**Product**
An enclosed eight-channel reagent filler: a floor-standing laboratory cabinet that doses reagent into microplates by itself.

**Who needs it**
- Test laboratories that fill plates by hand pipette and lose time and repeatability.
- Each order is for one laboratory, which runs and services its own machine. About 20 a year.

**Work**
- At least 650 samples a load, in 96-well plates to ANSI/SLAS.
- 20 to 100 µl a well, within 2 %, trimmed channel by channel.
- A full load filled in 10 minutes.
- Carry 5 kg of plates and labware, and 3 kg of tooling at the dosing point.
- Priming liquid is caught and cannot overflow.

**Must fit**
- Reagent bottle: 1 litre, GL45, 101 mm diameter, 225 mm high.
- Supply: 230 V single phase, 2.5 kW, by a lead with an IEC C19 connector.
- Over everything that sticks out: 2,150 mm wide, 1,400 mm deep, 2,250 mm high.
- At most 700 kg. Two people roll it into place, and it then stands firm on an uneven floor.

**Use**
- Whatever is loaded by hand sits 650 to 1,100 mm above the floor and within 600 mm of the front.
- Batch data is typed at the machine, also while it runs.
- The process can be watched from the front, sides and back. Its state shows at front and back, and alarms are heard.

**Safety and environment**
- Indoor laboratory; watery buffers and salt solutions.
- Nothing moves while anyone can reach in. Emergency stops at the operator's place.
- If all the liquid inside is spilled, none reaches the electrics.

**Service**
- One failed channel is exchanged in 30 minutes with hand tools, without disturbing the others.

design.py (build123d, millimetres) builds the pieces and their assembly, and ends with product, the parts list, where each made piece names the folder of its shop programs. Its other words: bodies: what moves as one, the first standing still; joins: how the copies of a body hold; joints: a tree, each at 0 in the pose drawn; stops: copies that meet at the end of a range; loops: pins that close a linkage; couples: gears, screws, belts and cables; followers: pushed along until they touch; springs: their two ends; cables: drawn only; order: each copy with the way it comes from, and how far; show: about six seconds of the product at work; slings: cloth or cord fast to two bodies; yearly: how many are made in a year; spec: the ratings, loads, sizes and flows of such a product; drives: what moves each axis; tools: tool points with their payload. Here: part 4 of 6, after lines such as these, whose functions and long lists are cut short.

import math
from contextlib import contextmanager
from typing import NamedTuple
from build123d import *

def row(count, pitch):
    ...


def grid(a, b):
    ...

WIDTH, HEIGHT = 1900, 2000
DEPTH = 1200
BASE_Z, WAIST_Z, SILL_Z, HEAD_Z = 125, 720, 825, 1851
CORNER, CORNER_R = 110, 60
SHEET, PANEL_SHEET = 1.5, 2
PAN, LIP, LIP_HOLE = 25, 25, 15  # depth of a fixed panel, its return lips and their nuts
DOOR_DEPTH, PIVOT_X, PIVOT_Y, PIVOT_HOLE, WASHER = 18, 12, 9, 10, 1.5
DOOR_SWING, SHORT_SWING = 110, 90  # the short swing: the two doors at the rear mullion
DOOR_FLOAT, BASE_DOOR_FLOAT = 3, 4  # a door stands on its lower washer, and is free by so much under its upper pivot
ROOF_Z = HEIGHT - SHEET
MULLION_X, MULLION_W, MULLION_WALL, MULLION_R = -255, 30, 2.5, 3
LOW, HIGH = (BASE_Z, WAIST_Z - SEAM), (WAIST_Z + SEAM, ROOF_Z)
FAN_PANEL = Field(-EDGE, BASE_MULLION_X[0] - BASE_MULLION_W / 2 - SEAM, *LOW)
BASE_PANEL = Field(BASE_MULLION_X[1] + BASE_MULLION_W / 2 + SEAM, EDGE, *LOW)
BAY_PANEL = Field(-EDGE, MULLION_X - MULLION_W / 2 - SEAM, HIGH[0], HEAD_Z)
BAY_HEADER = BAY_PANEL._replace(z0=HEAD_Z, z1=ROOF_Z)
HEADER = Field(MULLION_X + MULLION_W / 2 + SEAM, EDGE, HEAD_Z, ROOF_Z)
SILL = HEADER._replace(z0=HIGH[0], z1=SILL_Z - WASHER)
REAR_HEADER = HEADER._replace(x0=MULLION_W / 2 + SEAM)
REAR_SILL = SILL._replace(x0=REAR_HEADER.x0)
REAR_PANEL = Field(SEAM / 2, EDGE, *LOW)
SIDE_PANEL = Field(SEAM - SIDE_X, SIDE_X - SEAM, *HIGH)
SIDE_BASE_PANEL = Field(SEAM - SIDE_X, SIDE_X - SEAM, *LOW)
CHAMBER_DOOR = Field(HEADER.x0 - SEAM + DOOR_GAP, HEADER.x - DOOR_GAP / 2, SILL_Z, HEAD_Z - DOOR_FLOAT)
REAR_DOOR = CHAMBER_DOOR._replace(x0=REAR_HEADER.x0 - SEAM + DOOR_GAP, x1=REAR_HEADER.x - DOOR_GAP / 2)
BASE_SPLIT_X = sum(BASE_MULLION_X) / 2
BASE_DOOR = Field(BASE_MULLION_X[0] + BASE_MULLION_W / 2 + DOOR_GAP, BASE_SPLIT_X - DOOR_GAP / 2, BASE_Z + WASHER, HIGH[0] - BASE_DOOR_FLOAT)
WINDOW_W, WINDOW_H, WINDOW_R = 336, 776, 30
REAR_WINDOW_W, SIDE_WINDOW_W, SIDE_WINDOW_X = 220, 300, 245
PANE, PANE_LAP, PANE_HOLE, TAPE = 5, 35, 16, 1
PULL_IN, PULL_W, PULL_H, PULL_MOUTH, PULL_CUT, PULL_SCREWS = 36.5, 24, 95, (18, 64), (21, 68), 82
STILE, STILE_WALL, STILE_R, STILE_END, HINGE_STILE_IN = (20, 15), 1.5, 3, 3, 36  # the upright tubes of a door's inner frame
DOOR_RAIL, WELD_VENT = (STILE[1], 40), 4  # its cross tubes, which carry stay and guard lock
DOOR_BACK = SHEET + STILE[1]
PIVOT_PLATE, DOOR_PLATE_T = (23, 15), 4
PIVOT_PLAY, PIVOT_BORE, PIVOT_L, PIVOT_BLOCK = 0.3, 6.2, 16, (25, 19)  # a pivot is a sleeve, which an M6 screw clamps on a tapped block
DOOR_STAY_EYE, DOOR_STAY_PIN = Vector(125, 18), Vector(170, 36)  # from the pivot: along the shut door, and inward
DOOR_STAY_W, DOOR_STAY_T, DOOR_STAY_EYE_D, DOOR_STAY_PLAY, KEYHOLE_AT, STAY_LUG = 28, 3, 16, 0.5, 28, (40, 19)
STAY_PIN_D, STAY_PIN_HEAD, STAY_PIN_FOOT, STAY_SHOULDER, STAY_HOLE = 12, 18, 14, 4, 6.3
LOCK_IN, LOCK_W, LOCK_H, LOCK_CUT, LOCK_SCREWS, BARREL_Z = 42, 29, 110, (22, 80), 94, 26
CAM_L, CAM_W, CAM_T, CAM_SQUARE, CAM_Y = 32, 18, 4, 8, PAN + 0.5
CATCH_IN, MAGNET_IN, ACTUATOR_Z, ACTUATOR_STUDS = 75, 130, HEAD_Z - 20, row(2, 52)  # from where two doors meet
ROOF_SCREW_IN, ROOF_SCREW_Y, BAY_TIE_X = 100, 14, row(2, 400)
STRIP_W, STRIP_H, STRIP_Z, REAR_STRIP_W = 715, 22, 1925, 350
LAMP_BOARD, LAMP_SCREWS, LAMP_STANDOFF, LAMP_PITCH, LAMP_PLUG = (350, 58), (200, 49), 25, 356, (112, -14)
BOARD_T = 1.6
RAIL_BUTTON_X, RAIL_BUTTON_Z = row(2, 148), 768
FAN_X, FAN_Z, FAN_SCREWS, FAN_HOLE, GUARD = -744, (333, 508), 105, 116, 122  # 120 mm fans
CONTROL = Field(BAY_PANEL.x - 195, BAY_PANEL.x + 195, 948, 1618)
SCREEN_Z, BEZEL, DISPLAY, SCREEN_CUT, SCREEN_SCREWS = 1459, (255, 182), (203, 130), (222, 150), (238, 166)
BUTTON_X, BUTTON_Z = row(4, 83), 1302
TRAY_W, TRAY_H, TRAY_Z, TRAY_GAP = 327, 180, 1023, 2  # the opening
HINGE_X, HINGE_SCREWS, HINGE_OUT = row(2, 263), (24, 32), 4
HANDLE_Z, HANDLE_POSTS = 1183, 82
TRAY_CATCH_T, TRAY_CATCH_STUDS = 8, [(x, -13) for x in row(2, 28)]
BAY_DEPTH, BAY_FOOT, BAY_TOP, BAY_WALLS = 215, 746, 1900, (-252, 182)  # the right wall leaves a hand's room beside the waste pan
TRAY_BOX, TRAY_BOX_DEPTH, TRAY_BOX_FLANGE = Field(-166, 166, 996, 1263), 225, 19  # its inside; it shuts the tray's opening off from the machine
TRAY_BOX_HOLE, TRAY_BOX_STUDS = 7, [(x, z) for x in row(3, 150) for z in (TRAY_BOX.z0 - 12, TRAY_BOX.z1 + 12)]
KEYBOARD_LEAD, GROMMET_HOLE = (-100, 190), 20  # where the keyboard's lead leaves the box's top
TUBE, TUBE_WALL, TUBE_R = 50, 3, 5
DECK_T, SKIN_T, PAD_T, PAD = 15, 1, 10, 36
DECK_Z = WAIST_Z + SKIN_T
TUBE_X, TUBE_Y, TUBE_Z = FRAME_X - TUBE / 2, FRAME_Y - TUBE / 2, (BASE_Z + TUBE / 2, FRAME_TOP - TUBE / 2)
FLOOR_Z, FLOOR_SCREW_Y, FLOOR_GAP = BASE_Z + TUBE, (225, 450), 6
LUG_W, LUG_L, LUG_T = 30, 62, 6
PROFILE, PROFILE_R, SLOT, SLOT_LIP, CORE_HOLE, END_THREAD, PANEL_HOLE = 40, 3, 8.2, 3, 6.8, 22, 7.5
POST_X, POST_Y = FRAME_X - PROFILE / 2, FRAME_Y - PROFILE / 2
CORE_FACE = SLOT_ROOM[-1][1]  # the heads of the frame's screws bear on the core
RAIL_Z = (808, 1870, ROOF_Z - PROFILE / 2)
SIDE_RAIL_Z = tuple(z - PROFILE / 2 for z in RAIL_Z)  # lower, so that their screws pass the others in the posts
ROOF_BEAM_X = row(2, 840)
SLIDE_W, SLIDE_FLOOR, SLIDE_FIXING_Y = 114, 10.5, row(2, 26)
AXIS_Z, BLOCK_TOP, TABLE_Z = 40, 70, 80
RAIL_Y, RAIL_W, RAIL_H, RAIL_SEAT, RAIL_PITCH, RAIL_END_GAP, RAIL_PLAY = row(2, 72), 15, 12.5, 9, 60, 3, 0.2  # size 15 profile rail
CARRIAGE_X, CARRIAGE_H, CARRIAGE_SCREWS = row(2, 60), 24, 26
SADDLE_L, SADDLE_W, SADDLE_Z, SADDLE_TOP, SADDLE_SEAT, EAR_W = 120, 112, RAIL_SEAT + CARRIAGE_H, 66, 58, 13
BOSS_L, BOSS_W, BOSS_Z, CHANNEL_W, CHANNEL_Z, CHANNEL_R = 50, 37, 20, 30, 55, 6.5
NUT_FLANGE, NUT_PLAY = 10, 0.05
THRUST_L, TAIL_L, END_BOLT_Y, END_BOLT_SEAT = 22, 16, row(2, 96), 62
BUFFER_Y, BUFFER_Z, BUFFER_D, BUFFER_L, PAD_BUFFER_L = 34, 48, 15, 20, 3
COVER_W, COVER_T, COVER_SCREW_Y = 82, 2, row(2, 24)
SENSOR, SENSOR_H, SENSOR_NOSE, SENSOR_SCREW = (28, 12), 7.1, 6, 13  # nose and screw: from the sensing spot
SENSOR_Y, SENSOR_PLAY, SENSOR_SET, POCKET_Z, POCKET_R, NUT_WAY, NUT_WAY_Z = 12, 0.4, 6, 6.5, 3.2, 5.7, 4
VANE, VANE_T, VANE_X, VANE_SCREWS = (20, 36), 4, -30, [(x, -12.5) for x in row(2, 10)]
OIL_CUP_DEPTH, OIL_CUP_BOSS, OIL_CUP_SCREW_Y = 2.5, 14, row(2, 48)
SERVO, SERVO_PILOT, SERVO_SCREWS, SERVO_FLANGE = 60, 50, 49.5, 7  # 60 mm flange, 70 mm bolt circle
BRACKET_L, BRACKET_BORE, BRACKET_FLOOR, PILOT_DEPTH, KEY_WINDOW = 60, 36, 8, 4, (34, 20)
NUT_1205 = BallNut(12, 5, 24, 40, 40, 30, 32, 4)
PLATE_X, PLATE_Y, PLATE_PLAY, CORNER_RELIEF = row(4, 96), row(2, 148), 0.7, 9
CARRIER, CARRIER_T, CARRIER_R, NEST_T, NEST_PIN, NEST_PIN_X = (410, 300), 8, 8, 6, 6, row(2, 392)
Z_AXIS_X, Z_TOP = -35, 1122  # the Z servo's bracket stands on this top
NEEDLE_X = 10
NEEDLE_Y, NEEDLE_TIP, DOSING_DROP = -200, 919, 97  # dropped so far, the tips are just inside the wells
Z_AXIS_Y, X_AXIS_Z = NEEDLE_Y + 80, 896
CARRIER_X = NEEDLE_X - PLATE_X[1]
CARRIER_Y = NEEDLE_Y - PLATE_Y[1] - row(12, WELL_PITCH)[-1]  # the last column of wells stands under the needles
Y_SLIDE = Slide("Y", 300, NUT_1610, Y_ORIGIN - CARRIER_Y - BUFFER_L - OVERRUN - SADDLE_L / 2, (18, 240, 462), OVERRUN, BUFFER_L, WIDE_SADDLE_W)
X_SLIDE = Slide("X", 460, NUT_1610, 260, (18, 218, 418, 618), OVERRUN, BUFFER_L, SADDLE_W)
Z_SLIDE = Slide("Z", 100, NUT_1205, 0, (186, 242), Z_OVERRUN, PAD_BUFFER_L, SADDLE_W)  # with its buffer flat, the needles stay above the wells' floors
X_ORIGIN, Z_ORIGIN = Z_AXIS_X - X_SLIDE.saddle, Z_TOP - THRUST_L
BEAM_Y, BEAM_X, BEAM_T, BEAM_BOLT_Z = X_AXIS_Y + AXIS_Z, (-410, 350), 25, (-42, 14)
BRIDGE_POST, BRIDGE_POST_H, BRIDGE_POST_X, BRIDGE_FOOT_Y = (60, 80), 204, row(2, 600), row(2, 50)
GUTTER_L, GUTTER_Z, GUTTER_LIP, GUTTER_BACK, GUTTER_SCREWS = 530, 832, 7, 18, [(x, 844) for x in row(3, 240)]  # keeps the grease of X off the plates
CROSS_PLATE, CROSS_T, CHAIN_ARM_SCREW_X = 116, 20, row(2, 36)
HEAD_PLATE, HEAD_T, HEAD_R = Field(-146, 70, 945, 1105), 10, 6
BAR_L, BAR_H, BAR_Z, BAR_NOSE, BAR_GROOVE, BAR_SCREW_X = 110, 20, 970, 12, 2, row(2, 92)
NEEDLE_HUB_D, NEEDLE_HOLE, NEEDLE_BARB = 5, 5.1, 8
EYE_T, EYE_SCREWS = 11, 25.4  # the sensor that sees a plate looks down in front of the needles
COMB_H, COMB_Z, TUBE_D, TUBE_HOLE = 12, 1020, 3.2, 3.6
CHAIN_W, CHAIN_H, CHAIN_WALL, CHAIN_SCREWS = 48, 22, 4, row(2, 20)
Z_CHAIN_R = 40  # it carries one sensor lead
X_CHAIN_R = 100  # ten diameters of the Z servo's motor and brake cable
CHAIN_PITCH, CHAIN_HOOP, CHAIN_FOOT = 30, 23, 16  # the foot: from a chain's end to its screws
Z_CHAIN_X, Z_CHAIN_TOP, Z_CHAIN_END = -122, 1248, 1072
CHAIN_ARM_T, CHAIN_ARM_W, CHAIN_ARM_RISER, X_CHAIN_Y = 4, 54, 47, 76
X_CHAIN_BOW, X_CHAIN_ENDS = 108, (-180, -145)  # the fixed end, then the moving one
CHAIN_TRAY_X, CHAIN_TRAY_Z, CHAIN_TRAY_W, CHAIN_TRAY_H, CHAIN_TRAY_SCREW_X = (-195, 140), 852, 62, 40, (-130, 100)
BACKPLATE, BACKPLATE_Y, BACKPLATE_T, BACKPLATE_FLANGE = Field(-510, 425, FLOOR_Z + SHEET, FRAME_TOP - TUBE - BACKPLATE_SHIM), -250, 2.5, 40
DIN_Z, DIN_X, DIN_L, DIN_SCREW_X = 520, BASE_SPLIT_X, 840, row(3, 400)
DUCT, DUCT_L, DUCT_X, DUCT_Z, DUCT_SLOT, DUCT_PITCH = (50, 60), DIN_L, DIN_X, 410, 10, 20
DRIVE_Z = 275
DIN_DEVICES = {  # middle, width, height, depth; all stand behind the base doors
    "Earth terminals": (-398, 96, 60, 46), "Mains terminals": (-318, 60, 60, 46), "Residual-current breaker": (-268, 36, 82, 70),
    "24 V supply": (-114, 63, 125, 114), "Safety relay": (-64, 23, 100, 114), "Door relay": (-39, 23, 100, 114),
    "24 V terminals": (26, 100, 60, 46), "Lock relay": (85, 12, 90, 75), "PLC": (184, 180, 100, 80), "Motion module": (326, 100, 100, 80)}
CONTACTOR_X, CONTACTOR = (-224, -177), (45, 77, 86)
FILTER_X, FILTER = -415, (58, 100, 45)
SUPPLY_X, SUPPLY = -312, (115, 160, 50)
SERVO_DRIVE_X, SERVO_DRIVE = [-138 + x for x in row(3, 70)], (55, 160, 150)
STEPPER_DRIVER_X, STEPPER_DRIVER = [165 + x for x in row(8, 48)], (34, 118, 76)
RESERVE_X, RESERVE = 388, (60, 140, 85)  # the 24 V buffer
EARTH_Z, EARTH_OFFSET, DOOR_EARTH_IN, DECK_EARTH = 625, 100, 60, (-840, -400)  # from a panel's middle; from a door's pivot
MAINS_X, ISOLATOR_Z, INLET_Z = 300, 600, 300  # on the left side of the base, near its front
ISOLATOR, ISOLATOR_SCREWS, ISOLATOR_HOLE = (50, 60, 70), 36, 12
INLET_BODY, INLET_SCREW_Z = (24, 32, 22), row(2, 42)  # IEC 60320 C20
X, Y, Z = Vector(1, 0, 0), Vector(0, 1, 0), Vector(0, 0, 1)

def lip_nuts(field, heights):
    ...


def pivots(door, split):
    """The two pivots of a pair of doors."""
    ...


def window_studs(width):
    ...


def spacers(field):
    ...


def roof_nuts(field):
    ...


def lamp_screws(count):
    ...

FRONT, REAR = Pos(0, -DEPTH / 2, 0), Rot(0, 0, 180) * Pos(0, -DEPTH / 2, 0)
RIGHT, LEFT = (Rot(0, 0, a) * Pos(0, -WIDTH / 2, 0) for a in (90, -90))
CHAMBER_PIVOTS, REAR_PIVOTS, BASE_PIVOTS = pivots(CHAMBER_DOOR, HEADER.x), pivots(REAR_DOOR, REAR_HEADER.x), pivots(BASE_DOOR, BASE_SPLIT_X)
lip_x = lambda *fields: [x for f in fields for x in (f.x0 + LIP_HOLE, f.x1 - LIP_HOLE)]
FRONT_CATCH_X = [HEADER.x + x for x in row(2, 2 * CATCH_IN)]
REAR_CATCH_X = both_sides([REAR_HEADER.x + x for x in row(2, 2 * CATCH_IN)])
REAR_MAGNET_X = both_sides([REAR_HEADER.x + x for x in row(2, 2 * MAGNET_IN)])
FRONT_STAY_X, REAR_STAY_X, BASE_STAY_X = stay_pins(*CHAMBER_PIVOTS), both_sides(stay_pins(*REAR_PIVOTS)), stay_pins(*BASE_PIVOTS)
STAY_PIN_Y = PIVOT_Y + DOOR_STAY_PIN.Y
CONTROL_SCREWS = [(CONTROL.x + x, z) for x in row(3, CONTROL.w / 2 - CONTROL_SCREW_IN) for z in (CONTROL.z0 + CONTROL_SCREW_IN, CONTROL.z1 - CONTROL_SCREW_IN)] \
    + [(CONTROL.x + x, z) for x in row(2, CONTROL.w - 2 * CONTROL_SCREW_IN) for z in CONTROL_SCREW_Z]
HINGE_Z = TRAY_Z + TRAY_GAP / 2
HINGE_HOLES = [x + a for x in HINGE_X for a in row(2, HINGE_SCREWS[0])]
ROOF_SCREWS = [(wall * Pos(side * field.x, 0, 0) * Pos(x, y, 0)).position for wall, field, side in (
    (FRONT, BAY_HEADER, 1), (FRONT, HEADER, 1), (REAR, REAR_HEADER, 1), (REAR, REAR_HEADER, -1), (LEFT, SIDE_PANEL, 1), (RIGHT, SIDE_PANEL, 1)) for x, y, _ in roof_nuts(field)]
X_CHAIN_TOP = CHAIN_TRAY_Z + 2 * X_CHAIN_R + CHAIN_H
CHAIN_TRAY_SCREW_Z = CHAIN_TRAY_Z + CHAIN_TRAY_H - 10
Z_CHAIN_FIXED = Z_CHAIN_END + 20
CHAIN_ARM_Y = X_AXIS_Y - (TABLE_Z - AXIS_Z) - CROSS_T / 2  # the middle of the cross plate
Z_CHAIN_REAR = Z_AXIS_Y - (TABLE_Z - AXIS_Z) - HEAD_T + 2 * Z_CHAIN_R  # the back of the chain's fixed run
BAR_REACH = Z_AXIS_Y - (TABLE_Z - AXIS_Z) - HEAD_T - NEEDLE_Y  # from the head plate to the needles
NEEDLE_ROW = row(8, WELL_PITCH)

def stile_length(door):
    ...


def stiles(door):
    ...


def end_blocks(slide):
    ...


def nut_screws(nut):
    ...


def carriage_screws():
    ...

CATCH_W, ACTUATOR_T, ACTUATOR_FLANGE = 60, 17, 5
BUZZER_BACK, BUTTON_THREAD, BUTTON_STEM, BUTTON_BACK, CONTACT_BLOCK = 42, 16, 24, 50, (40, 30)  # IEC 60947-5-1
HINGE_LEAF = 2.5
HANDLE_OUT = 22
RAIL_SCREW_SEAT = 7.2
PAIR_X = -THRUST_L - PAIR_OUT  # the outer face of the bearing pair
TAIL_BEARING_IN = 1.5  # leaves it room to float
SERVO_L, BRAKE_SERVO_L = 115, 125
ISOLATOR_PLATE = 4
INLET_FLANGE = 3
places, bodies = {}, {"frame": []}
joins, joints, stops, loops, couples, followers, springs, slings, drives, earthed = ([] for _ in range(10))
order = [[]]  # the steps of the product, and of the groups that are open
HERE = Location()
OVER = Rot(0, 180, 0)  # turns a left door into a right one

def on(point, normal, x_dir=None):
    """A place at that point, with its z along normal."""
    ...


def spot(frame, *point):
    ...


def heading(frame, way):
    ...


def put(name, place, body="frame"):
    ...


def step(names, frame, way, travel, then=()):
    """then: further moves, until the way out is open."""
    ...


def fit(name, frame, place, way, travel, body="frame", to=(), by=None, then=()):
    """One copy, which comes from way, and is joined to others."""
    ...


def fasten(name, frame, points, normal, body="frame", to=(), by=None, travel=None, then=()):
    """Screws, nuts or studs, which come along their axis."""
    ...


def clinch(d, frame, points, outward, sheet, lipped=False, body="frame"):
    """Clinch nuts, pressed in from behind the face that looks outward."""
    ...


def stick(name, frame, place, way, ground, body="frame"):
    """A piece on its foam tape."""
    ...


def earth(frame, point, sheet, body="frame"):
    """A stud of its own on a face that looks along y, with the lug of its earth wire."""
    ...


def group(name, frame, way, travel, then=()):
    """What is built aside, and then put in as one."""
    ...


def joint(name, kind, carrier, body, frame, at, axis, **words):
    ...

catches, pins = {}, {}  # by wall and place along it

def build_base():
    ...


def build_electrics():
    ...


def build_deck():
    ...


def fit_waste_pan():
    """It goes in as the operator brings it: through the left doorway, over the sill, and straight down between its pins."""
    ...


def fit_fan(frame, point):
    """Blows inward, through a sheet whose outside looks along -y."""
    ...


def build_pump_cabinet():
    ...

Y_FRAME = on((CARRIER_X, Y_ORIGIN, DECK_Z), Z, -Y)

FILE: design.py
X_FRAME = on((X_ORIGIN, BEAM_Y, X_AXIS_Z), -Y, X)
Z_FRAME = on((Z_AXIS_X, Z_AXIS_Y + AXIS_Z, Z_ORIGIN), -Y, -Z)
SERVO_PLACE = on((-THRUST_L - BRACKET_L, 0, AXIS_Z), X, Z)
Z_SERVO_PLACE = Z_FRAME * on((-THRUST_L - BRACKET_L, 0, AXIS_Z), X, -Z)


def build_slide(slide, frame, carrier, rider, forward):
    """A slide on the body carrier, whose saddle is the body rider. forward: the way along the slide in which its joint counts."""
    n, nut, spindle, axis = slide.name, slide.nut, f"{slide.name} screw", Pos(0, 0, AXIS_Z)
    middle, (thrust_x, tail_x) = Pos(slide.saddle, 0, 0), end_blocks(slide)
    with group(f"{n} base", frame, Z, 20):
        fit(f"{n} slide base", frame, HERE, Z, 0, carrier)
        switches = zip(("Limit sensor", "Home sensor", "Limit sensor"), slide.sensors)
        step([put(name, frame * on((x, SENSOR_Y, POCKET_Z), Z, X * way), carrier) for name, (x, way) in switches], frame, Z, 30)
        fasten("Button screw M3x12", frame, [(x, y, POCKET_Z + SENSOR_H) for x, y in slide.sensor_screws], Z, carrier)
        fasten("Nut M3", frame, [(x, y, NUT_WAY_Z) for x, y in slide.sensor_screws], -Z, carrier)
    fasten("Cap screw M5x16", frame, [(x, y, POCKET_Z) for x in slide.fixings for y in SLIDE_FIXING_Y], Z, carrier)
    step([put(f"{n} profile rail", frame * Pos(0, y, RAIL_SEAT), carrier) for y in RAIL_Y], frame, Z, 30)
    fasten("Cap screw M4x14", frame, [(x, y, RAIL_SEAT + RAIL_SCREW_SEAT) for x in slide.rail_holes for y in RAIL_Y], Z, carrier)
    step([put("Rail carriage", frame * middle * Pos(x, y, RAIL_SEAT), rider) for x in CARRIAGE_X for y in RAIL_Y], frame, -X, slide.saddle + SADDLE_L)
    with group(f"{n} spindle", frame, Z, 70):
        screw = put(f"{n} ball screw", frame * axis, spindle)
        ball_nut = put(f"{n} ball nut", frame * middle * axis * Pos(-SADDLE_L / 2, 0, 0) * Rot(90 * (nut is NUT_1205), 0, 0), rider)  # the small nut's rim looks at the switches
        step([screw, ball_nut], frame, Z, 0)
        saddle = fit("Carrier saddle" if slide is Y_SLIDE else f"Saddle {nut.screw}", frame, middle, X, slide.inner - slide.saddle + SADDLE_L, rider)
        fit("Switch vane", vane := frame * middle * Pos(VANE_X, 0, BOSS_Z - VANE_T), HERE, -Z, 10, rider)
        fasten("Cap screw M3x10", vane, [(x, y, 0) for x, y in VANE_SCREWS], -Z, rider)
        fasten(f"Cap screw M{nut.thread}x20", frame * middle * axis, [(-SADDLE_L / 2 - NUT_FLANGE, y, z) for y, z in nut_screws(nut)], -X, rider)
        with group(f"{n} thrust block", frame, -X, 60):
            thrust = fit("Thrust block", frame, Pos(thrust_x, 0, 0), Z, 0, carrier)
            buffer = fit("Buffer", frame, on((0, BUFFER_Y, BUFFER_Z), X), X, 15, carrier)
        pair = frame * axis * on((PAIR_X, 0, 0), X)
        step(rings := [put("Thrust bearing outer", pair, carrier), put("Thrust bearing inner", pair, spindle)], frame, -X, 45)
        joins.append([rings[0], thrust, "press"])  # an M7 seat, drawn at its nominal size
        fit("Bearing nut", frame * axis, on((PAIR_X, 0, 0), -X), -X, 30, spindle)
        bearing = frame * axis * on((slide.inner + TAIL_BEARING_IN, 0, 0), X)
        step(rings := [put("Tail bearing outer", bearing, carrier), put("Tail bearing inner", bearing, spindle)], frame, X, 12)
        with group(f"{n} tail block", frame, X, 20):
            tail = fit("Tail block", frame, Pos(tail_x, 0, 0), Z, 0, carrier)
            if slide is Z_SLIDE:
                tail_buffer = fit("Tail buffer", frame, on((slide.inner, -BUFFER_Y, BUFFER_Z), X), -X, 5, carrier, [tail], "glue")
                fit("Oil cup", cup := frame * on((slide.inner + TAIL_L, 0, 0), -X, -Y), HERE, -Z, 20, carrier)
                fasten("Button screw M4x10", cup, [(x, AXIS_Z, -OIL_CUP_DEPTH) for x in OIL_CUP_SCREW_Y], -Z, carrier)
            else:
                tail_buffer = fit("Buffer", frame, on((slide.inner, BUFFER_Y, BUFFER_Z), -X), -X, 15, carrier)
        joins.append([rings[1], screw, "press"])  # a k5 journal, drawn at its nominal size
    fasten("Cap screw M4x30", frame * middle, [(x, y, SADDLE_SEAT) for x, y in carriage_screws()], Z, rider, travel=55)
    fasten("Cap screw M6x60", frame, [(x, y, END_BOLT_SEAT) for x in (thrust_x, tail_x) for y in END_BOLT_Y], Z, carrier, travel=70)
    fit("Bearing shim", frame * axis, on((PAIR_X, 0, 0), -X), -X, 35, carrier)
    by = build_direct_drive(n, frame, screw, carrier, spindle)
    fit(f"{n} slide cover", frame, Pos(0, 0, BLOCK_TOP), Z, 35, carrier)
    fasten("Button screw M4x8", frame, [(x, y, BLOCK_TOP + (SHEET if slide is Y_SLIDE else COVER_T)) for x in (thrust_x, tail_x) for y in COVER_SCREW_Y], Z, carrier)

    torque, speed = (0.64, 150) if slide is Z_SLIDE else (1.27, 300)
    thrust_n = round(0.9 * torque * 2 * math.pi * 1000 / nut.lead)
    ends = [forward * (end - slide.drawn) for end in (-slide.overrun, slide.travel + slide.overrun)]  # from buffer to buffer; the controller uses the travel
    joint(n, "slide", carrier, rider, frame, (slide.saddle, 0, AXIS_Z), X * forward, range=sorted(ends))
    stops.extend({"joint": n, "at": end, "between": [saddle, rubber]} for end, rubber in zip(ends, (buffer, tail_buffer)))
    joint(spindle, "hinge", carrier, spindle, frame, (0, 0, AXIS_Z), X)
    couples.append({"follows": spindle, "drive": n, "ratio": -forward * 360 / nut.lead, "between": [screw, ball_nut], "unit": True})
    drives.append({"joint": n, "by": by, "rated": thrust_n, "peak": 3 * thrust_n, "speed": speed, "brake": slide is Z_SLIDE})


def build_direct_drive(n, frame, screw, carrier, spindle):
    motor, length = ("Brake servo", BRAKE_SERVO_L) if n == "Z" else ("Servo", SERVO_L)
    frame = frame * Pos(0, 0, AXIS_Z) * Rot(180 * (n != "Y"), 0, 0) * Pos(0, 0, -AXIS_Z)  # the plugs of the X and Z servos look backward
    bracket = on((-THRUST_L, 0, AXIS_Z), -X, Z * (1 if n == "Y" else -1))
    fit("Motor bracket", frame, bracket, -X, 35, carrier)
    coupling = fit("Coupling", frame, on((PAIR_X - 10, 0, AXIS_Z), -X, Z), -X, 50, spindle, [screw], "clamp")
    step(by := [put(motor, frame * SERVO_PLACE, carrier), put(f"{motor} rotor", frame * SERVO_PLACE, spindle)], frame, -X, 35)
    joins.append([coupling, by[1], "clamp"])
    fasten("Cap screw M5x80", frame * SERVO_PLACE, [(x, y, -SERVO_FLANGE) for x, y in grid(SERVO_SCREWS, SERVO_SCREWS)], -Z, carrier, travel=length + 80)
    return by


def build_carrier():
    top = Pos(CARRIER_X, CARRIER_Y, DECK_Z + TABLE_Z + CARRIER_T)
    plate = fit("Carrier plate", top, Pos(0, 0, -CARRIER_T), Z, 20, "carrier")
    fasten("Cap screw M5x12", top, [(x, y, -5.5) for y, x in Y_SLIDE.table], Z, "carrier", travel=20)
    fasten("Dowel 6x16", top, [(x, 0, -CARRIER_T) for x in NEST_PIN_X], Z, "carrier", [plate], "press")
    fit("Nest", top, HERE, Z, 12, "carrier", [plate], "rests")
    fasten("Microplate", top, [(x, y, 0) for x in PLATE_X for y in PLATE_Y], Z, "carrier", [plate], "rests")


CROSS_FRAME = on((Z_AXIS_X, CHAIN_ARM_Y + CROSS_T / 2, X_AXIS_Z), -Y)
ARM_Z = X_AXIS_Z + CROSS_PLATE / 2
X_CHAIN = Pos(X_CHAIN_BOW - X_CHAIN_R - CHAIN_H / 2, X_CHAIN_Y, (CHAIN_TRAY_Z + X_CHAIN_TOP) / 2)
X_CHAIN_RUNS = [X_CHAIN.position.X - x for x in X_CHAIN_ENDS]
Z_CHAIN = on((Z_CHAIN_X, Z_CHAIN_REAR - Z_CHAIN_R - CHAIN_H / 2, Z_CHAIN_TOP - Z_CHAIN_R - CHAIN_H / 2), -Y, Z)
Z_CHAIN_RUNS = [Z_CHAIN.position.Z - z for z in (Z_CHAIN_FIXED, Z_CHAIN_END)]
HEAD_FACE = NEEDLE_Y + BAR_REACH


def fit_chain(axis, frame, radius, runs, carrier, rider, way, travel):
    brackets = f"{axis} chain end", "Head chain end" if rider == "head" else f"{axis} chain end"
    ends = [put(name, frame * Pos(CHAIN_FOOT - run, 0, z), body) for name, run, z, body in zip(brackets, runs, (-radius, radius), (carrier, rider))]
    step([band := put(f"{axis} drag chain", frame, carrier), *ends], frame, way, travel)
    joins.extend([band, end, "glue"] for end in ends)  # the end links snap onto the pins of their brackets
    slings.append([band, carrier, rider])


def build_bridge():
    fit("Bridge beam", HERE, Pos(0, BEAM_Y, X_AXIS_Z), -Y, 20)
    fasten("Cap screw M8x30", HERE, [(x, BEAM_Y + 10, X_AXIS_Z + z) for x in BRIDGE_POST_X for z in BEAM_BOLT_Z], -Y, travel=42)
    tray = Pos(0, BEAM_Y + BEAM_T, CHAIN_TRAY_Z)
    fit("Chain tray", tray, HERE, Y, 20)
    fasten("Button screw M4x8", tray, [(x, PANEL_SHEET, CHAIN_TRAY_SCREW_Z - CHAIN_TRAY_Z) for x in CHAIN_TRAY_SCREW_X], Y)
    build_slide(X_SLIDE, X_FRAME, "frame", "cross slide", 1)
    fit("Gutter", HERE, Pos(0, 0, GUTTER_Z), -Z, 20)
    fasten("Button screw M4x8", HERE, [(x, BEAM_Y + BEAM_T + SKIN_T, z) for x, z in GUTTER_SCREWS], Y)
    fit("Cross plate", CROSS_FRAME, HERE, Z, 20, "cross slide")
    fasten("Cap screw M5x20", CROSS_FRAME, [(x, y, CROSS_T - 10) for x, y in X_SLIDE.table], Z, "cross slide", travel=32)
    fixed_screws, chain_screws = ([(x + CHAIN_FOOT, X_CHAIN_Y + y) for y in CHAIN_SCREWS] for x in X_CHAIN_ENDS)
    fit_chain("X", X_CHAIN, X_CHAIN_R, X_CHAIN_RUNS, "frame", "cross slide", Z, 110)
    fasten("Button screw M4x6", HERE, [(x, y, CHAIN_TRAY_Z - PANEL_SHEET) for x, y in fixed_screws], -Z)
    fit("Chain arm", HERE, Pos(0, 0, ARM_Z), Z, 20, "cross slide")
    fasten("Button screw M4x10", HERE, [(Z_AXIS_X + x, CHAIN_ARM_Y, ARM_Z + CHAIN_ARM_T) for x in CHAIN_ARM_SCREW_X], Z, "cross slide")
    fasten("Button screw M4x8", HERE, [(x, y, X_CHAIN_TOP + CHAIN_ARM_T) for x, y in chain_screws], Z, "cross slide")


def build_head():
    face = on((0, HEAD_FACE, 0), -Y)  # x to the right, y upward
    fit("Head plate", face, Pos(HEAD_PLATE.x, HEAD_PLATE.z, -HEAD_T), Z, 20, "head")
    fasten("Cap screw M5x12", face, [(Z_AXIS_X + x, Z_ORIGIN - Z_SLIDE.saddle + z, -5.5) for z, x in Z_SLIDE.table], Z, "head", travel=20)
    fit_chain("Z", Z_CHAIN, Z_CHAIN_R, Z_CHAIN_RUNS, "cross slide", "head", -X, 60)
    fasten("Button screw M4x8", HERE, [(Z_CHAIN_X + x, Z_CHAIN_REAR + CHAIN_ARM_T, Z_CHAIN_FIXED + CHAIN_FOOT) for x in CHAIN_SCREWS], Y, "cross slide")
    fasten("Cap screw M4x14", face, [(Z_CHAIN_X + x, Z_CHAIN_END + CHAIN_FOOT, -HEAD_T) for x in CHAIN_SCREWS], -Z, "head")
    bar, comb = Pos(NEEDLE_X, NEEDLE_Y, BAR_Z), Pos(NEEDLE_X, NEEDLE_Y, COMB_Z)
    with group("needle bar", HERE, -Y, 20):
        fit("Needle bar", bar, HERE, Z, 0, "head")
        step([put("Needle", bar * Pos(x, 0, -BAR_H / 2), "head") for x in NEEDLE_ROW], HERE, -Z, 35)
        fasten("Set screw M3x8", bar, [(x, -NEEDLE_HUB_D / 2 - 8, 0) for x in NEEDLE_ROW], -Y, "head")
    fasten("Thumb screw", bar, [(x, -BAR_NOSE, 0) for x in BAR_SCREW_X], -Y, "head", travel=55)
    fit("Tube comb", comb, HERE, -Y, 20, "head")
    fasten("Cap screw M4x50", comb, [(x, -BAR_NOSE, 0) for x in BAR_SCREW_X], -Y, "head")
    fit("Plate sensor", comb, on((0, -BAR_NOSE, 0), -Y), -Y, 20, "head")
    fasten("Cap screw M3x16", comb, [(x, -BAR_NOSE - EYE_T, 0) for x in row(2, EYE_SCREWS)], -Y, "head")


INSIDE = PAN + PROFILE  # from a wall's face to the inner face of its rails


def build_long_rail(level, name, wall, z):
    """The sill rails carry the front doors' lower locks and the rear doors' magnets, the head rails their switches and the pins of their stays."""
    magnets, switches, stays = (FRONT_CATCH_X, FRONT_CATCH_X, FRONT_STAY_X) if wall is FRONT else (REAR_MAGNET_X, REAR_CATCH_X, REAR_STAY_X)
    place, top, under = Pos(0, PAN + PROFILE / 2, z), z + PROFILE / 2, z - PROFILE / 2
    if level == "top":
        fit(f"{name} top rail", wall, place, -Y, 50)
        return
    with group(f"{name.lower()} {level} rail", wall, -Y, 70):
        fit(f"{name} {level} rail", wall, place, Z, 0)
        if level == "sill":
            name_low, turn = ("Door catch", OVER) if wall is FRONT else ("Door magnet", HERE)
            step([put(name_low, wall * Pos(x, 0, top) * turn) for x in magnets], wall, Z, 10)
            fasten("Flange screw M6x50", wall, [(x, PAN + PROFILE / 2, under) for x in magnets], -Z)
        else:
            catches.update({(name, x): fit("Door catch", wall, Pos(x, 0, under), -Z, 10) for x in switches})
            pins.update({(name, x): fit("Stay pin", wall, on((x, STAY_PIN_Y, under), -Z), -Z, 10) for x in stays})
            fasten("Flange screw M6x50", wall, [(x, PAN + PROFILE / 2, top) for x in switches + stays], Z)


def build_upper_frame():
    for level, z, side_z in zip(("sill", "head", "top"), RAIL_Z, SIDE_RAIL_Z):
        for name, wall in (("Front", FRONT), ("Rear", REAR)):
            build_long_rail(level, name, wall, z)
        for end in (X, -X):
            fasten("Button screw M8x45", HERE, [end * (POST_X + CORE_FACE) + Vector(0, y, z) for y in (-POST_Y, POST_Y)], end, travel=60)
            fit("Side rail", HERE, Pos(end * POST_X + Z * side_z) * Rot(0, 0, 90), end, 50)
        for end in (Y, -Y):
            fasten("Button screw M8x45", HERE, [end * (POST_Y + CORE_FACE) + Vector(x, 0, side_z) for x in (-POST_X, POST_X)], end, travel=60)
    fit("Bay partition", FRONT, Pos(BAY_PANEL.x, INSIDE, BAY_FOOT), Z, 10)
    for x in ROOF_BEAM_X:
        beam = Pos(x, 0, RAIL_Z[2]) * Rot(0, 0, math.copysign(90, x))
        fit("Side rail", beam, HERE, Z, 50)
        fit("Ceiling lamp", beam, on((0, -PROFILE / 2, 0), -Y), -Y, 20)
        fasten("Flange screw M6x50", beam, [(a, PROFILE / 2, 0) for a in lip_x(SIDE_PANEL)], Y)
    for end in (Y, -Y):
        fasten("Button screw M8x45", HERE, [end * (POST_Y + CORE_FACE) + Vector(x, 0, RAIL_Z[2]) for x in ROOF_BEAM_X], end, travel=60)
    for wall, x in ((FRONT, MULLION_X), (REAR, 0)):
        with group(f"mullion {1 + (wall is REAR)}", wall, -Y, 30):
            mullion = fit("Mullion", wall, Pos(x, PAN / 2, HIGH[0]), Z, 0)
            fasten("Rivet nut", wall, [(x, PAN, z) for z in RAIL_Z], Y, to=[mullion], by="crimp")
        fasten("Flange screw M6x50", wall, [(x, INSIDE, z) for z in RAIL_Z], Y)


def screw_from_inside(wall, points, inward):
    """Through the frame, into the clinch nuts of a cover; points on the cover's face."""
    for z in sorted({p[2] for p in points}):
        low, partition = z in TUBE_Z, wall is FRONT and all(BAY_PANEL.x0 < p[0] < BAY_PANEL.x1 for p in points) and DECK_Z < z < BAY_TOP
        seats = [Vector(p) + inward * (PAN + TUBE if low else INSIDE + SHEET * partition) for p in points if p[2] == z]
        fasten("Washer screw M6x60" if low else "Flange screw M6x50", wall, seats, inward, travel=65 if low else 55)


def build_corners(span):
    for k, (wall, x) in enumerate(((FRONT, WIDTH), (RIGHT, DEPTH), (REAR, WIDTH), (LEFT, DEPTH))):
        corner, name = wall * Pos(-x / 2, 0, 0), "Lower corner cover" if span is LOW else f"Upper {'right' if k % 2 else 'left'} corner cover"
        first, second = (TUBE_Z, TUBE_Z) if span is LOW else (RAIL_Z[::2], SIDE_RAIL_Z[::2])[::-1 if k % 2 else 1]
        with group(f"{name.lower()} {k + 1}", corner, Vector(-1, -1, 0).normalized(), 80):
            cover = fit(name, corner, Pos(0, 0, span[0]), Z, 0)
            clinch(6, corner, [(CORNER - LIP_HOLE, PAN, z) for z in first], Y, cover)
            clinch(6, corner, [(PAN, CORNER - LIP_HOLE, z) for z in second], X, cover)
        screw_from_inside(corner, [(CORNER - LIP_HOLE, 0, z) for z in first], Y)
        screw_from_inside(corner, [(0, CORNER - LIP_HOLE, z) for z in second], X)


@contextmanager
def panel(name, wall, field, heights, below=(), above=()):
    """A fixed panel is fitted out on the bench, then screwed on from inside the frame. below, above: the pivots of the doors there, from its middle."""
    frame = wall * field.middle
    with group(f"{name.lower()} {len(places.get(name, [])) + 1}", wall, -Y, 80):
        sheet = fit(name, frame, HERE, Z, 0)
        for xs, inward in ((below, Z), (above, -Z)):
            for x in xs:
                place = Pos(Vector(x, PIVOT_Y) - inward * (field.h / 2 - SHEET - LUG_T / 2))
                fit("Pivot block", frame, place, X * -math.copysign(1, x), 2 * LIP, to=[sheet], by="weld", then=[Y * 2 * PAN])
        clinch(6, frame, lip_nuts(field, heights), Y, sheet, True)
        if field.z1 == ROOF_Z:
            clinch(5, frame, roof_nuts(field), Z, sheet)
        if field.z0 == BASE_Z:
            earth(frame, field.at(field.x + EARTH_OFFSET, EARTH_Z, SHEET), sheet)
        yield frame, sheet
    screw_from_inside(wall, [(x, 0, z) for x in lip_x(field) for z in heights], Y)


def fit_button(name, frame, point, t=SHEET):
    button = fit(name, frame, on(point, -Y), -Y, BUZZER_BACK + 5)
    fit("Ring nut", frame, on(Vector(point) + Y * t, Y), Y, BUZZER_BACK + 5)
    if name != "Buzzer":
        fit("Contact block", frame, on(point, -Y), Y, 15, to=[button], by="clamp")


def fit_status_lamp(frame, sheet, diffuser, count):
    z = STRIP_Z - HEADER.z
    fasten("Weld standoff", frame, [(x, SHEET, z) for x, z in lamp_screws(count)], Y, to=[sheet], by="weld")
    stick(diffuser, frame, on((0, SHEET, z), Y), Y, sheet)
    back = SHEET + LAMP_STANDOFF + BOARD_T
    step([put("Lamp board", frame * on((x, back, z), -Y)) for x in row(count, LAMP_PITCH)], frame, Y, 20)
    fasten("Cap screw M3x6", frame, [(x, back, z) for x, z in lamp_screws(count)], Y)


def mirrored(field):
    return field._replace(x0=-field.x1, x1=-field.x0)


def build_base_panels():
    with panel("Fan panel", FRONT, FAN_PANEL, TUBE_Z) as (frame, _):
        for z in FAN_Z:
            fit_fan(frame, FAN_PANEL.at(FAN_X, z))
    with panel("Base panel", FRONT, BASE_PANEL, TUBE_Z):
        pass


MAINS_FRAME = LEFT * Pos(MAINS_X, 0, 0)


def fit_mains():
    fit("Isolator", MAINS_FRAME, on((0, SHEET, ISOLATOR_Z), -Y), Y, 20)
    fit("Isolator handle", MAINS_FRAME, on((0, 0, ISOLATOR_Z), -Y), -Y, 20)
    fasten("Button screw M4x12", MAINS_FRAME, [(x, -ISOLATOR_PLATE, ISOLATOR_Z + z) for x, z in grid(ISOLATOR_SCREWS, ISOLATOR_SCREWS)], -Y)
    fit("Mains inlet", MAINS_FRAME, on((0, 0, INLET_Z), -Y), -Y, INLET_BODY[2] + 5)
    fasten("Cap screw M3x10", MAINS_FRAME, [(0, -INLET_FLANGE, INLET_Z + z) for z in INLET_SCREW_Z], -Y)
    fasten("Nut M3", MAINS_FRAME, [(0, SHEET, INLET_Z + z) for z in INLET_SCREW_Z], Y, travel=INLET_BODY[2] + 5)


def build_service_panels():
    """They go on when all is wired, and come off again from outside."""
    for name, wall, field in (("Supply panel", LEFT, SIDE_BASE_PANEL), ("Side base panel", RIGHT, SIDE_BASE_PANEL),
                              ("Rear base panel", REAR, REAR_PANEL), ("Rear base panel", REAR, mirrored(REAR_PANEL))):
        with group(f"{name.lower()} {len(places.get(name, [])) + 1}", wall, -Y, 90):
            sheet = fit(name, wall, field.middle, Z, 0)
            fasten("Panel spacer", wall, [(x, SHEET, z) for x, z in spacers(field)], Y, to=[sheet], by="weld", travel=30)
            earth(wall, (field.x + EARTH_OFFSET, SHEET, EARTH_Z), sheet)
            if wall is LEFT:
                fit_mains()
        fasten("Flange screw M6x35", wall, [(x, 0, z) for x, z in spacers(field)], -Y)


def build_upper_panels():
    front_pivots, rear_pivots = [x - HEADER.x for x in CHAMBER_PIVOTS], [x - REAR_HEADER.x for x in REAR_PIVOTS]
    for wall in (LEFT, RIGHT):
        with panel("Side panel", wall, SIDE_PANEL, SIDE_RAIL_Z[::2]) as (frame, sheet):
            for x in row(2, 2 * SIDE_WINDOW_X):
                stick("Side window", frame, on(SIDE_PANEL.at(x, CHAMBER_DOOR.z, SHEET), Y), Y, sheet)
    with panel("Bay header", FRONT, BAY_HEADER, RAIL_Z[1:]) as (frame, sheet):
        clinch(5, frame, [(x, ROOF_SCREW_Y, -BAY_HEADER.h / 2) for x in BAY_TIE_X], -Z, sheet)
        fit_button("Buzzer", frame, BAY_HEADER.at(BAY_HEADER.x, STRIP_Z))
    with panel("Bay panel", FRONT, BAY_PANEL, RAIL_Z[:1], below=[BASE_PIVOTS[0] - BAY_PANEL.x]) as (frame, sheet):
        clinch(4, frame, [BAY_PANEL.at(x, z) for x, z in CONTROL_SCREWS], -Y, sheet)
    for x in BAY_TIE_X:  # through the console's opening
        fasten("Button screw M5x8", FRONT, [(BAY_PANEL.x + x, ROOF_SCREW_Y, HEAD_Z - SHEET)], -Z, travel=HEAD_Z - SCREEN_Z, then=[X * -x])
    with panel("Header", FRONT, HEADER, RAIL_Z[1:], below=front_pivots) as (frame, sheet):
        fit_status_lamp(frame, sheet, "Diffuser", 2)
    with panel("Button rail", FRONT, SILL, RAIL_Z[:1], below=[BASE_PIVOTS[1] - SILL.x], above=front_pivots) as (frame, _):
        for name, x in zip(("Reset button", "Emergency stop button"), RAIL_BUTTON_X):
            fit_button(name, frame, SILL.at(SILL.x + x, RAIL_BUTTON_Z))
    for side in (lambda field: field, mirrored):
        with panel("Rear header", REAR, side(REAR_HEADER), RAIL_Z[1:], below=rear_pivots) as (frame, sheet):
            fit_status_lamp(frame, sheet, "Rear diffuser", 1)
        with panel("Rear sill", REAR, side(REAR_SILL), RAIL_Z[:1], above=rear_pivots):
            pass


CONSOLE = FRONT * Pos(CONTROL.x, -PANEL_SHEET, 0)  # on the control panel's face, z from the floor

def build_console():
    t, hinge = PANEL_SHEET, (0, -HINGE_OUT, HINGE_Z)
    with group("console", FRONT, -Y, 260):
        plate = fit("Control panel", CONSOLE, Pos(0, 0, CONTROL.z), Z, 0)
        screen, lintel = CONSOLE * on((0, 0, SCREEN_Z), -Y), CONSOLE * on((0, t, TRAY_Z + TRAY_H), Y)
        fasten("Weld stud", lintel, [(x, y, 0) for x, y in TRAY_CATCH_STUDS], Z, to=[plate], by="weld")
        fasten("Small weld stud", CONSOLE, [(x, t, z) for x, z in TRAY_BOX_STUDS], Y, to=[plate], by="weld")
        step([put(name, screen) for name in ("Touchscreen", "Touchscreen foil", "Touchscreen display")], CONSOLE, -Y, 45)
        fasten("Button screw M3x5", CONSOLE, [(x, t, SCREEN_Z + z) for x, z in grid(*SCREEN_SCREWS)], Y)
        for name, x in zip(("Start button", "Stop button", "Pause button", "Emergency stop button"), BUTTON_X):
            fit_button(name, CONSOLE, (x, 0, BUTTON_Z), t)
        tray = fit("Keyboard tray", CONSOLE, Pos(0, 0, HINGE_Z), Y, 30, "tray")
        for x in HINGE_X:
            place = CONSOLE * on(Vector(hinge) + X * x, -Y)
            step(leaves := [put("Hinge fixed leaf", place), put("Hinge moving leaf", place, "tray")], CONSOLE, -Y, 20)
        for body, z in zip(("frame", "tray"), row(2, HINGE_SCREWS[1])):
            fasten("Button screw M4x10", CONSOLE, [(x, -HINGE_LEAF, HINGE_Z + z) for x in HINGE_HOLES], -Y, body)
            fasten("Lock nut M4", CONSOLE, [(x, t, HINGE_Z + z) for x in HINGE_HOLES], Y, body)
        step([put("Handle grip", CONSOLE * Pos(0, -HANDLE_OUT, HANDLE_Z), "tray"),
              *[put("Handle post", CONSOLE * on((side * HANDLE_POSTS / 2, 0, HANDLE_Z), -Y, X * -side), "tray") for side in (-1, 1)]], CONSOLE, -Y, 20)
        fasten("Button screw M4x8", CONSOLE, [(x, t, HANDLE_Z) for x in row(2, HANDLE_POSTS)], Y, "tray")
        fit("Keyboard", CONSOLE, on((0, t, TRAY_Z + TRAY_H / 2), Y), Y, 30, "tray", [tray], "glue")  # on hook-and-loop tape
        fit("Tray catch", lintel, HERE, Z, 20)
        fasten("Lock nut M6", lintel, [(x, y, TRAY_CATCH_T) for x, y in TRAY_CATCH_STUDS], Z)
        with group("tray box", CONSOLE, Y, TRAY_BOX_DEPTH + 10):
            box = fit("Tray box", behind := CONSOLE * Pos(0, t, TRAY_BOX.z), HERE, Y, 0)
            for end in (X, -X):
                fit("Tray box end", behind, on(end * (TRAY_BOX.w + SHEET) / 2 + Y * (TRAY_BOX_DEPTH / 2 + SHEET), X), end, 10, to=[box], by="weld")
            fit("Grommet", behind, Pos(*KEYBOARD_LEAD, TRAY_BOX.h / 2), Z, 10, to=[box], by="snap")
        fasten("Flange nut M4", CONSOLE, [(x, t + SHEET, z) for x, z in TRAY_BOX_STUDS], Y)
    fasten("Button screw M4x8", FRONT, [(x, -t, z) for x, z in CONTROL_SCREWS], -Y)
    joint("keyboard tray", "hinge", "frame", "tray", CONSOLE, hinge, X, range=[0, 90], holds_by=leaves)  # the tray weighs on its hinges with 1.6 N m, and they hold 3
    stops.append({"joint": "keyboard tray", "at": 90, "between": [tray, plate]})


def build_door(name, piece, wall, door, split, right, shift=0):
    """One door of a pair; shift moves the pair along its wall."""
    side, base, rail = (-1 if right else 1), door is BASE_DOOR, "base" if door is BASE_DOOR else "Front" if wall is FRONT else "Rear"
    wall, middle, pivot_x = wall * Pos(shift, 0, 0), split + side * (door.x - split), pivots(door, split)[right]
    swing = SHORT_SWING if door is REAR_DOOR and abs(shift + pivot_x) < 2 * MULLION_W else DOOR_SWING
    frame = wall * Pos(middle, 0, door.z)  # upright, whichever way the leaf is turned
    leaf_frame, words = frame * (OVER if right else HERE), {}
    fitting_x = side * (door.w / 2 - (LOCK_IN if base else PULL_IN))
    fitting = frame * on((fitting_x, 0, 0), -Y)
    way = Z if base else -Z  # a base door's stay lies on the lower rail, the others hang under the head rail
    level = Z * (FLOOR_Z if base else RAIL_Z[1] - PROFILE / 2) + way * STAY_PIN_FOOT
    eye, pin = (Vector(pivot_x + side * p.X, PIVOT_Y + p.Y) + level for p in (DOOR_STAY_EYE, DOOR_STAY_PIN))
    with group(name, wall, -Y, 60):
        leaf = fit(piece, leaf_frame, HERE, Z, 0, name)
        uprights = [fit("Base door stile" if base else "Door stile", leaf_frame, Pos(x, SHEET + STILE[1] / 2, 0), Y, 25, name, [leaf], "weld") for x in stiles(door)]
        lug = eye - way * (LUG_T / 2)
        tube_z = [lug.Z + LUG_T / 2 + STILE_R - DOOR_RAIL[1] / 2 - door.z] if base else row(2, stile_length(door) - DOOR_RAIL[1])
        cross_tubes = [fit(f"{piece} rail", frame, Pos(side * sum(stiles(door)) / 2, SHEET + STILE[1] / 2, z), Y, 25, name, [leaf, *uprights], "weld") for z in tube_z]
        for z in row(2, door.h - 2 * SHEET - DOOR_PLATE_T):
            fit("Pivot plate", leaf_frame, Pos(PIVOT_X - door.w / 2, PIVOT_Y, z), Y, 25, name, [leaf, uprights[0]], "weld")
        fit("Stay lug", wall, Pos(lug), Y, 25, name, cross_tubes[-1:], "weld")
        if base:
            earth(wall, (pivot_x + side * DOOR_EARTH_IN, SHEET, EARTH_Z), leaf, name)
            cam, barrel = f"{name} lock", fitting * Pos(0, BARREL_Z, 0)
            step([put("Lock body", fitting, name), put("Lock barrel", barrel, cam)], wall, -Y, 35)
            fasten("Button screw M3x5", frame, [(fitting_x, SHEET, z) for z in row(2, LOCK_SCREWS)], Y, name)
            fit("Lock cam", barrel, on((0, 0, -CAM_Y), -Z, -Y), -Z, 10, cam)
            fasten("Flange screw M5x8", barrel, [(0, 0, -CAM_Y - CAM_T)], -Z, cam)
        else:
            window, width = ("Front window", WINDOW_W) if door is CHAMBER_DOOR else ("Rear window", REAR_WINDOW_W)
            studs, lock_z = window_studs(width), [ACTUATOR_Z, sum(RAIL_Z[:2]) - ACTUATOR_Z][:1 + (rail == "Front")]  # a front door is locked below, too
            locks = [wall * on((split - side * CATCH_IN, DOOR_BACK, z), Y) for z in lock_z]
            fasten("Weld stud", frame, [(x, SHEET, z) for x, z in studs], Y, name, [leaf], "weld")
            for lock, cross_tube in zip(locks, cross_tubes[::-1]):
                fasten("Weld stud", lock, [(x, 0, 0) for x in ACTUATOR_STUDS], Z, name, [cross_tube], "weld")
            fit(window, frame, on((0, SHEET, 0), Y), Y, 30, name)
            fasten("Window clamp strip", frame, [(x, SHEET + PANE, 0) for x, z in studs if z == 0], Y, name)
            fasten("Lock nut M6", frame, [(x, 2 * SHEET + PANE, z) for x, z in studs], Y, name)
            actuators = [fit("Door actuator", lock, HERE, Z, 20, name) for lock in locks]
            words["holds_by"] = [catches[rail, shift + split - side * CATCH_IN], actuators[0]]
            for lock in locks:
                fasten("Lock nut M6", lock, [(x, 0, ACTUATOR_FLANGE) for x in ACTUATOR_STUDS], Z, name)
            fit("Door pull", fitting, HERE, Z, 20, name)
            fit("Pull cup", fitting, Pos(0, 0, -SHEET) * Rot(0, 0, 180 * right), -Z, 25, name)
            fasten("Button screw M3x6", frame, [(fitting_x, 2 * SHEET, z) for z in row(2, PULL_SCREWS)], Y, name, travel=20)
    fit("Pivot washer", wall, Pos(pivot_x, PIVOT_Y, door.z0 - WASHER), -Y, 30)
    for z, inward in ((door.z0 - WASHER, Z), (door.z1 + (BASE_DOOR_FLOAT if base else DOOR_FLOAT), -Z)):  # the sleeves' seats are kept free of powder
        fasten("Pivot sleeve", wall, [foot := Vector(pivot_x, PIVOT_Y, z)], inward, travel=2 * TUBE, then=[Y * 2 * INSIDE])
        fasten("Cap screw M6x25", wall, [foot + inward * PIVOT_L], inward, travel=2 * TUBE, then=[Y * 2 * INSIDE])
    along, link, inward = (pin - eye).normalized(), f"{name} stay", [Y * 110, *[X * -(shift + pin.X)] * (not base)]
    step([stay := put("Door stay" if swing == DOOR_SWING else "Short door stay", wall * on(eye + way * (STAY_SHOULDER / 2), Z, along), link)],
         wall, along, (pin - eye).length - KEYHOLE_AT, [way * (200 if base else 15), *inward])
    fasten("Stay screw", wall, [eye], way, name, then=inward)
    joint(name, "hinge", "frame", name, wall, (pivot_x, PIVOT_Y, door.z), Z * -side, range=[0, swing], **words)
    joint(link, "hinge", name, link, wall, eye + way * (STAY_SHOULDER / 2), Z)
    loops.append({"between": [link, "frame"], "type": "slot", "at": spot(wall, *(pin + way * (STAY_SHOULDER / 2))), "axis": [0, 0, 1], "along": heading(wall, along)})
    stops.append({"joint": name, "at": swing, "between": [stay, pins[rail, shift + pin.X]]})
    if base:
        joint(cam, "hinge", name, cam, barrel, (0, 0, 0), Z * side, range=[0, 90])  # drawn unlocked; at 90 the cam stands behind the strike


build_base()
build_corners(LOW)
build_base_panels()
build_electrics()
build_deck()
build_pump_cabinet()
build_slide(Y_SLIDE, Y_FRAME, "frame", "carrier", -1)
build_bridge()
build_slide(Z_SLIDE, Z_FRAME, "cross slide", "head", -1)
build_head()
build_carrier()
build_upper_frame()
build_corners(HIGH)
build_upper_panels()
build_console()
fit_waste_pan()
for right, hand in enumerate(("left", "right")):
    build_door(f"{hand} door", "Chamber door", FRONT, CHAMBER_DOOR, HEADER.x, right)
    build_door(f"{hand} base door", "Base door", FRONT, BASE_DOOR, BASE_SPLIT_X, right)
    for k, shift in enumerate((0, -2 * REAR_HEADER.x)):
        build_door(f"{hand} rear door {k + 1}", "Rear door", REAR, REAR_DOOR, REAR_HEADER.x, right, shift)
build_service_panels()
fit("Roof", HERE, Pos(0, 0, ROOF_Z), Z, 20)
fasten("Button screw M5x8", HERE, [(p.X, p.Y, HEIGHT) for p in ROOF_SCREWS], Z)
order[0][0] = {"put": order[0][0]["put"]}


# ---------------------------------------------------------------- Cables and tubes
#
# Rails
#   230 V 16 A: mains inlet and lockable isolator in the left side, residual-current breaker, mains filter, mains terminals; 3 x 2.5 mm2.
#   Earth: inlet to earth terminals; from there 2.5 mm2 to backplate, base frame, deck, both base doors and all six base panels.
#     The servos are earthed through their motor cables; all else above the deck runs on 48 V or less.
#   230 V 13 A, switched: the two contactors in series, to the three servo drives and the 48 V supply.
#   48 V 12.5 A: 48 V supply, to the eight stepper drivers; 2 x 2.5 mm2.
#   24 V 10 A: 24 V supply, fused terminals, to the 24 V buffer, motion module, both safety relays, the drives' logic, the brake, sensors, lamps and fans.
#   24 V 5 A, buffered: a 5 A fuse of the 24 V terminals, 24 V buffer, to PLC and door locks, which it carries through a power cut until the slides stand.
# Consumers
#   X and Y servo (2.8 A, 8.5 A peak), Z servo (1.6 A, 4.8 A peak): servo drives 1, 2, 3; each a motor cable 4 x 0.75 mm2 and an encoder cable. Those of Z are chain cables, for a radius of ten diameters, and run in the X chain.
#   Z brake (24 V 0.3 A): the brake output of servo drive 3, through a contact of the door relay, on two more cores of the Z motor cable.
#   Pump steppers 1 to 8 (2.8 A): stepper drivers 1 to 8, 4 x 0.5 mm2. Their sensor boards: the motion module's home inputs, 3 x 0.14 mm2.
#   Limit and home sensors, three a slide: the motion module's inputs, 3 x 0.14 mm2. Plate sensor: a PLC input, through both chains.
#   Level switch of the waste pan: a PLC input, which stops the pumps.
#   Both emergency stop buttons, in series on two channels: the safety relay, which drops both contactors and the door relay.
#   The eight door switches, in series on two channels: the door relay. It opens both safe-torque-off inputs of all eleven drives, and the Z brake's supply.
#     The drives keep their mains while plates are changed. Each relay tells the PLC its state.
#   Door locks (eight of 24 V 0.4 A, 3.2 A): the 24 V buffer, through the lock relay (6 A), on 2 x 0.75 mm2 beside the switches' cores.
#     One PLC output (0.5 A) drives that relay's input (10 mA). The locks let go only when all axes stand.
#   Nothing bridges a door switch: wells are taught through the windows, and a dose screw is turned with its pump at rest.
#   Reset button: the safety relay. Start, stop and pause buttons: PLC inputs. Buzzer and lamp boards: PLC outputs.
#   Touchscreen: 24 V and Ethernet from the PLC; the keyboard is plugged into it. Fans and ceiling lamps: the 24 V terminals.
# Each cable is drawn as one strand, without its cores, its plugs and the ties that hold it to the frame

cables = []
CORD, WIRE, EARTH_WIRE, SERVO_CORD, TUBING = "black rubber", "#8c9094 plastic", "#9cc832 plastic", "#e07818 plastic", "#f4f8f8 plastic"
MAINS_D, BRAKE_SERVO_D, SERVO_D, STEPPER_D, CONTROL_D, WIRE_D, SENSOR_D = 9.5, 9.5, 6.5, 5, 3.5, 3, 2.4
TERMINAL_Y, FRONT_RUN_Y, LOOM_Z, UNDER_DECK_Z, TOP_RUN_Z = BACKPLATE_Y - 20, BACKPLATE_Y - 185, 615, 672, 1922


class Bend(NamedTuple):
    """A corner of a cable's route that has a radius of its own."""
    at: Vector
    radius: float


def cable(d, finish, *route, bend=None):
    """route: its corners, and before any that a moving body carries, that body's name."""
    body, corners, radii = "frame", [], []
    for item in route:
        if isinstance(item, str):
            body = item
        else:
            at, radius = item if isinstance(item, Bend) else (item, bend or 5 * d)
            corners.append((body, Vector(at)))
            radii.append(radius)
    legs = [b - a for (_, a), (_, b) in zip(corners, corners[1:])]
    rooms = [leg.length / (1 if k in (0, len(legs) - 1) else 2) for k, leg in enumerate(legs)]
    points = [(*corners[0], legs[0])]
    for k, (body, corner) in enumerate(corners[1:-1]):
        come, go = legs[k].normalized(), legs[k + 1].normalized()
        back = min(rooms[k], rooms[k + 1], radii[k + 1] * math.tan(math.radians(come.get_angle(go)) / 2))
        points += [(body, corner - come * back, come), (body, corner + go * back, go)]
    points.append((*corners[-1], legs[-1]))
    points = [p for p, before in zip(points, [None, *points]) if not before or (p[1] - before[1]).length > 0.5]
    cables.append({"d": d, "finish": finish, "through": [[body, spot(HERE, *p), heading(HERE, way.normalized())] for body, p, way in points]})


def lane(k, pitch):
    """The k-th cable's place in a bundle, whichever way the bundle runs."""
    a, b = sorted(((a, b) for a in range(-2, 3) for b in range(-2, 3)), key=lambda p: (p[0] ** 2 + p[1] ** 2 + (p[0] + p[1]) ** 2, p))[k]
    return Vector(a, b, a + b) * pitch


def terminal(name, side, x=0):
    """A terminal on the top (1) or the underside (-1) of a device on the mounting rail."""
    middle, _, h, _ = DIN_DEVICES[name]
    return Vector(middle + x, TERMINAL_Y, DIN_Z + side * h / 2)


def raised(point, z):
    return Vector(point.X, point.Y, z)


def wire_backplate():
    count = iter(range(99))

    def wire(a, b):
        shift = Y * (3 * (next(count) % 7) - 9)
        slots = [Vector(DUCT_X + DUCT_PITCH * round((p.X - DUCT_X) / DUCT_PITCH), p.Y, DUCT_Z + math.copysign(DUCT[0] / 2 + 8, p.Z - DUCT_Z)) for p in (a, b)]
        turns = [raised(p, DUCT_Z + shift.Y) for p in slots] * (slots[0].X != slots[1].X)
        cable(WIRE_D, WIRE, *[p + shift for p in (a, slots[0], *turns, slots[1], b)], bend=3 * WIRE_D)

    low = lambda name, x=0: terminal(name, -1, x)
    top = lambda x, size: Vector(x, TERMINAL_Y, DRIVE_Z + size[1] / 2)
    contactor = lambda k, x: Vector(CONTACTOR_X[k] + x, TERMINAL_Y, DIN_Z - CONTACTOR[1] / 2)
    mains, breaker = lambda depth, z: (MAINS_FRAME * Pos(0, depth, z)).position, terminal("Residual-current breaker", 1)
    cable(MAINS_D, CORD, mains(INLET_BODY[2], INLET_Z), mains(60, INLET_Z), mains(60, ISOLATOR_Z - ISOLATOR[1] / 2))
    cable(MAINS_D, CORD, out := mains(SHEET + ISOLATOR[2], LOOM_Z), (breaker.X - 200, out.Y, LOOM_Z), (breaker.X - 120, breaker.Y, LOOM_Z), raised(breaker, LOOM_Z), breaker)
    wire(low("Residual-current breaker", 10), top(FILTER_X - 10, FILTER))
    wire(top(FILTER_X + 10, FILTER), low("Mains terminals", -10))
    wire(low("Mains terminals", 10), low("24 V supply", -10))
    wire(low("Mains terminals", 10), contactor(0, -10))
    wire(contactor(0, 10), contactor(1, -10))
    wire(contactor(1, 10), top(SUPPLY_X - 30, SUPPLY))
    wire(low("24 V supply", 10), low("24 V terminals", -30))
    for name, x in (("Safety relay", 0), ("Door relay", 0), ("Motion module", -30)):
        wire(low("24 V terminals", 10), low(name, x))
    wire(low("24 V terminals", 30), top(RESERVE_X - 26, RESERVE))
    wire(low("Safety relay"), contactor(0, 10))
    wire(low("Safety relay"), contactor(1, -10))
    wire(low("Safety relay", 6), low("Door relay", -6))
    wire(low("Safety relay", -6), low("PLC", -50))
    wire(low("Door relay", 6), low("PLC", -30))
    wire(low("Door relay", 6), top(SERVO_DRIVE_X[2] + 20, SERVO_DRIVE))  # brake
    wire(low("PLC", 70), low("Motion module", -30))
    wire(top(RESERVE_X - 22, RESERVE), low("Lock relay", -3))
    wire(low("PLC", -10), low("Lock relay", 3))
    for x in SERVO_DRIVE_X:
        wire(contactor(1, 10), top(x - 10, SERVO_DRIVE))
        wire(low("Motion module", -10), top(x + 10, SERVO_DRIVE))
        wire(low("Door relay"), top(x, SERVO_DRIVE))  # safe torque off
    for x in STEPPER_DRIVER_X:
        wire(top(SUPPLY_X + 30, SUPPLY), top(x - 10, STEPPER_DRIVER))
        wire(low("Motion module", 10), top(x + 10, STEPPER_DRIVER))
        wire(low("Door relay"), top(x, STEPPER_DRIVER))
    wire(low("Earth terminals", 40), low("Mains terminals", -10))
    wire(top(RESERVE_X - 22, RESERVE), low("PLC", -70))
    for k, z in enumerate(FAN_Z):
        lead, end = Vector(FAN_X + 60, SHEET + 30 - DEPTH / 2, z), terminal("24 V terminals", 1, 6 * k - 40)
        turn, level = lead + X * (20 + 6 * k), LOOM_Z - 30 + 6 * k
        cable(WIRE_D, CORD, lead, turn, raised(turn, level), (turn.X, FRONT_RUN_Y, level), (end.X, FRONT_RUN_Y, level), raised(end, level), end)
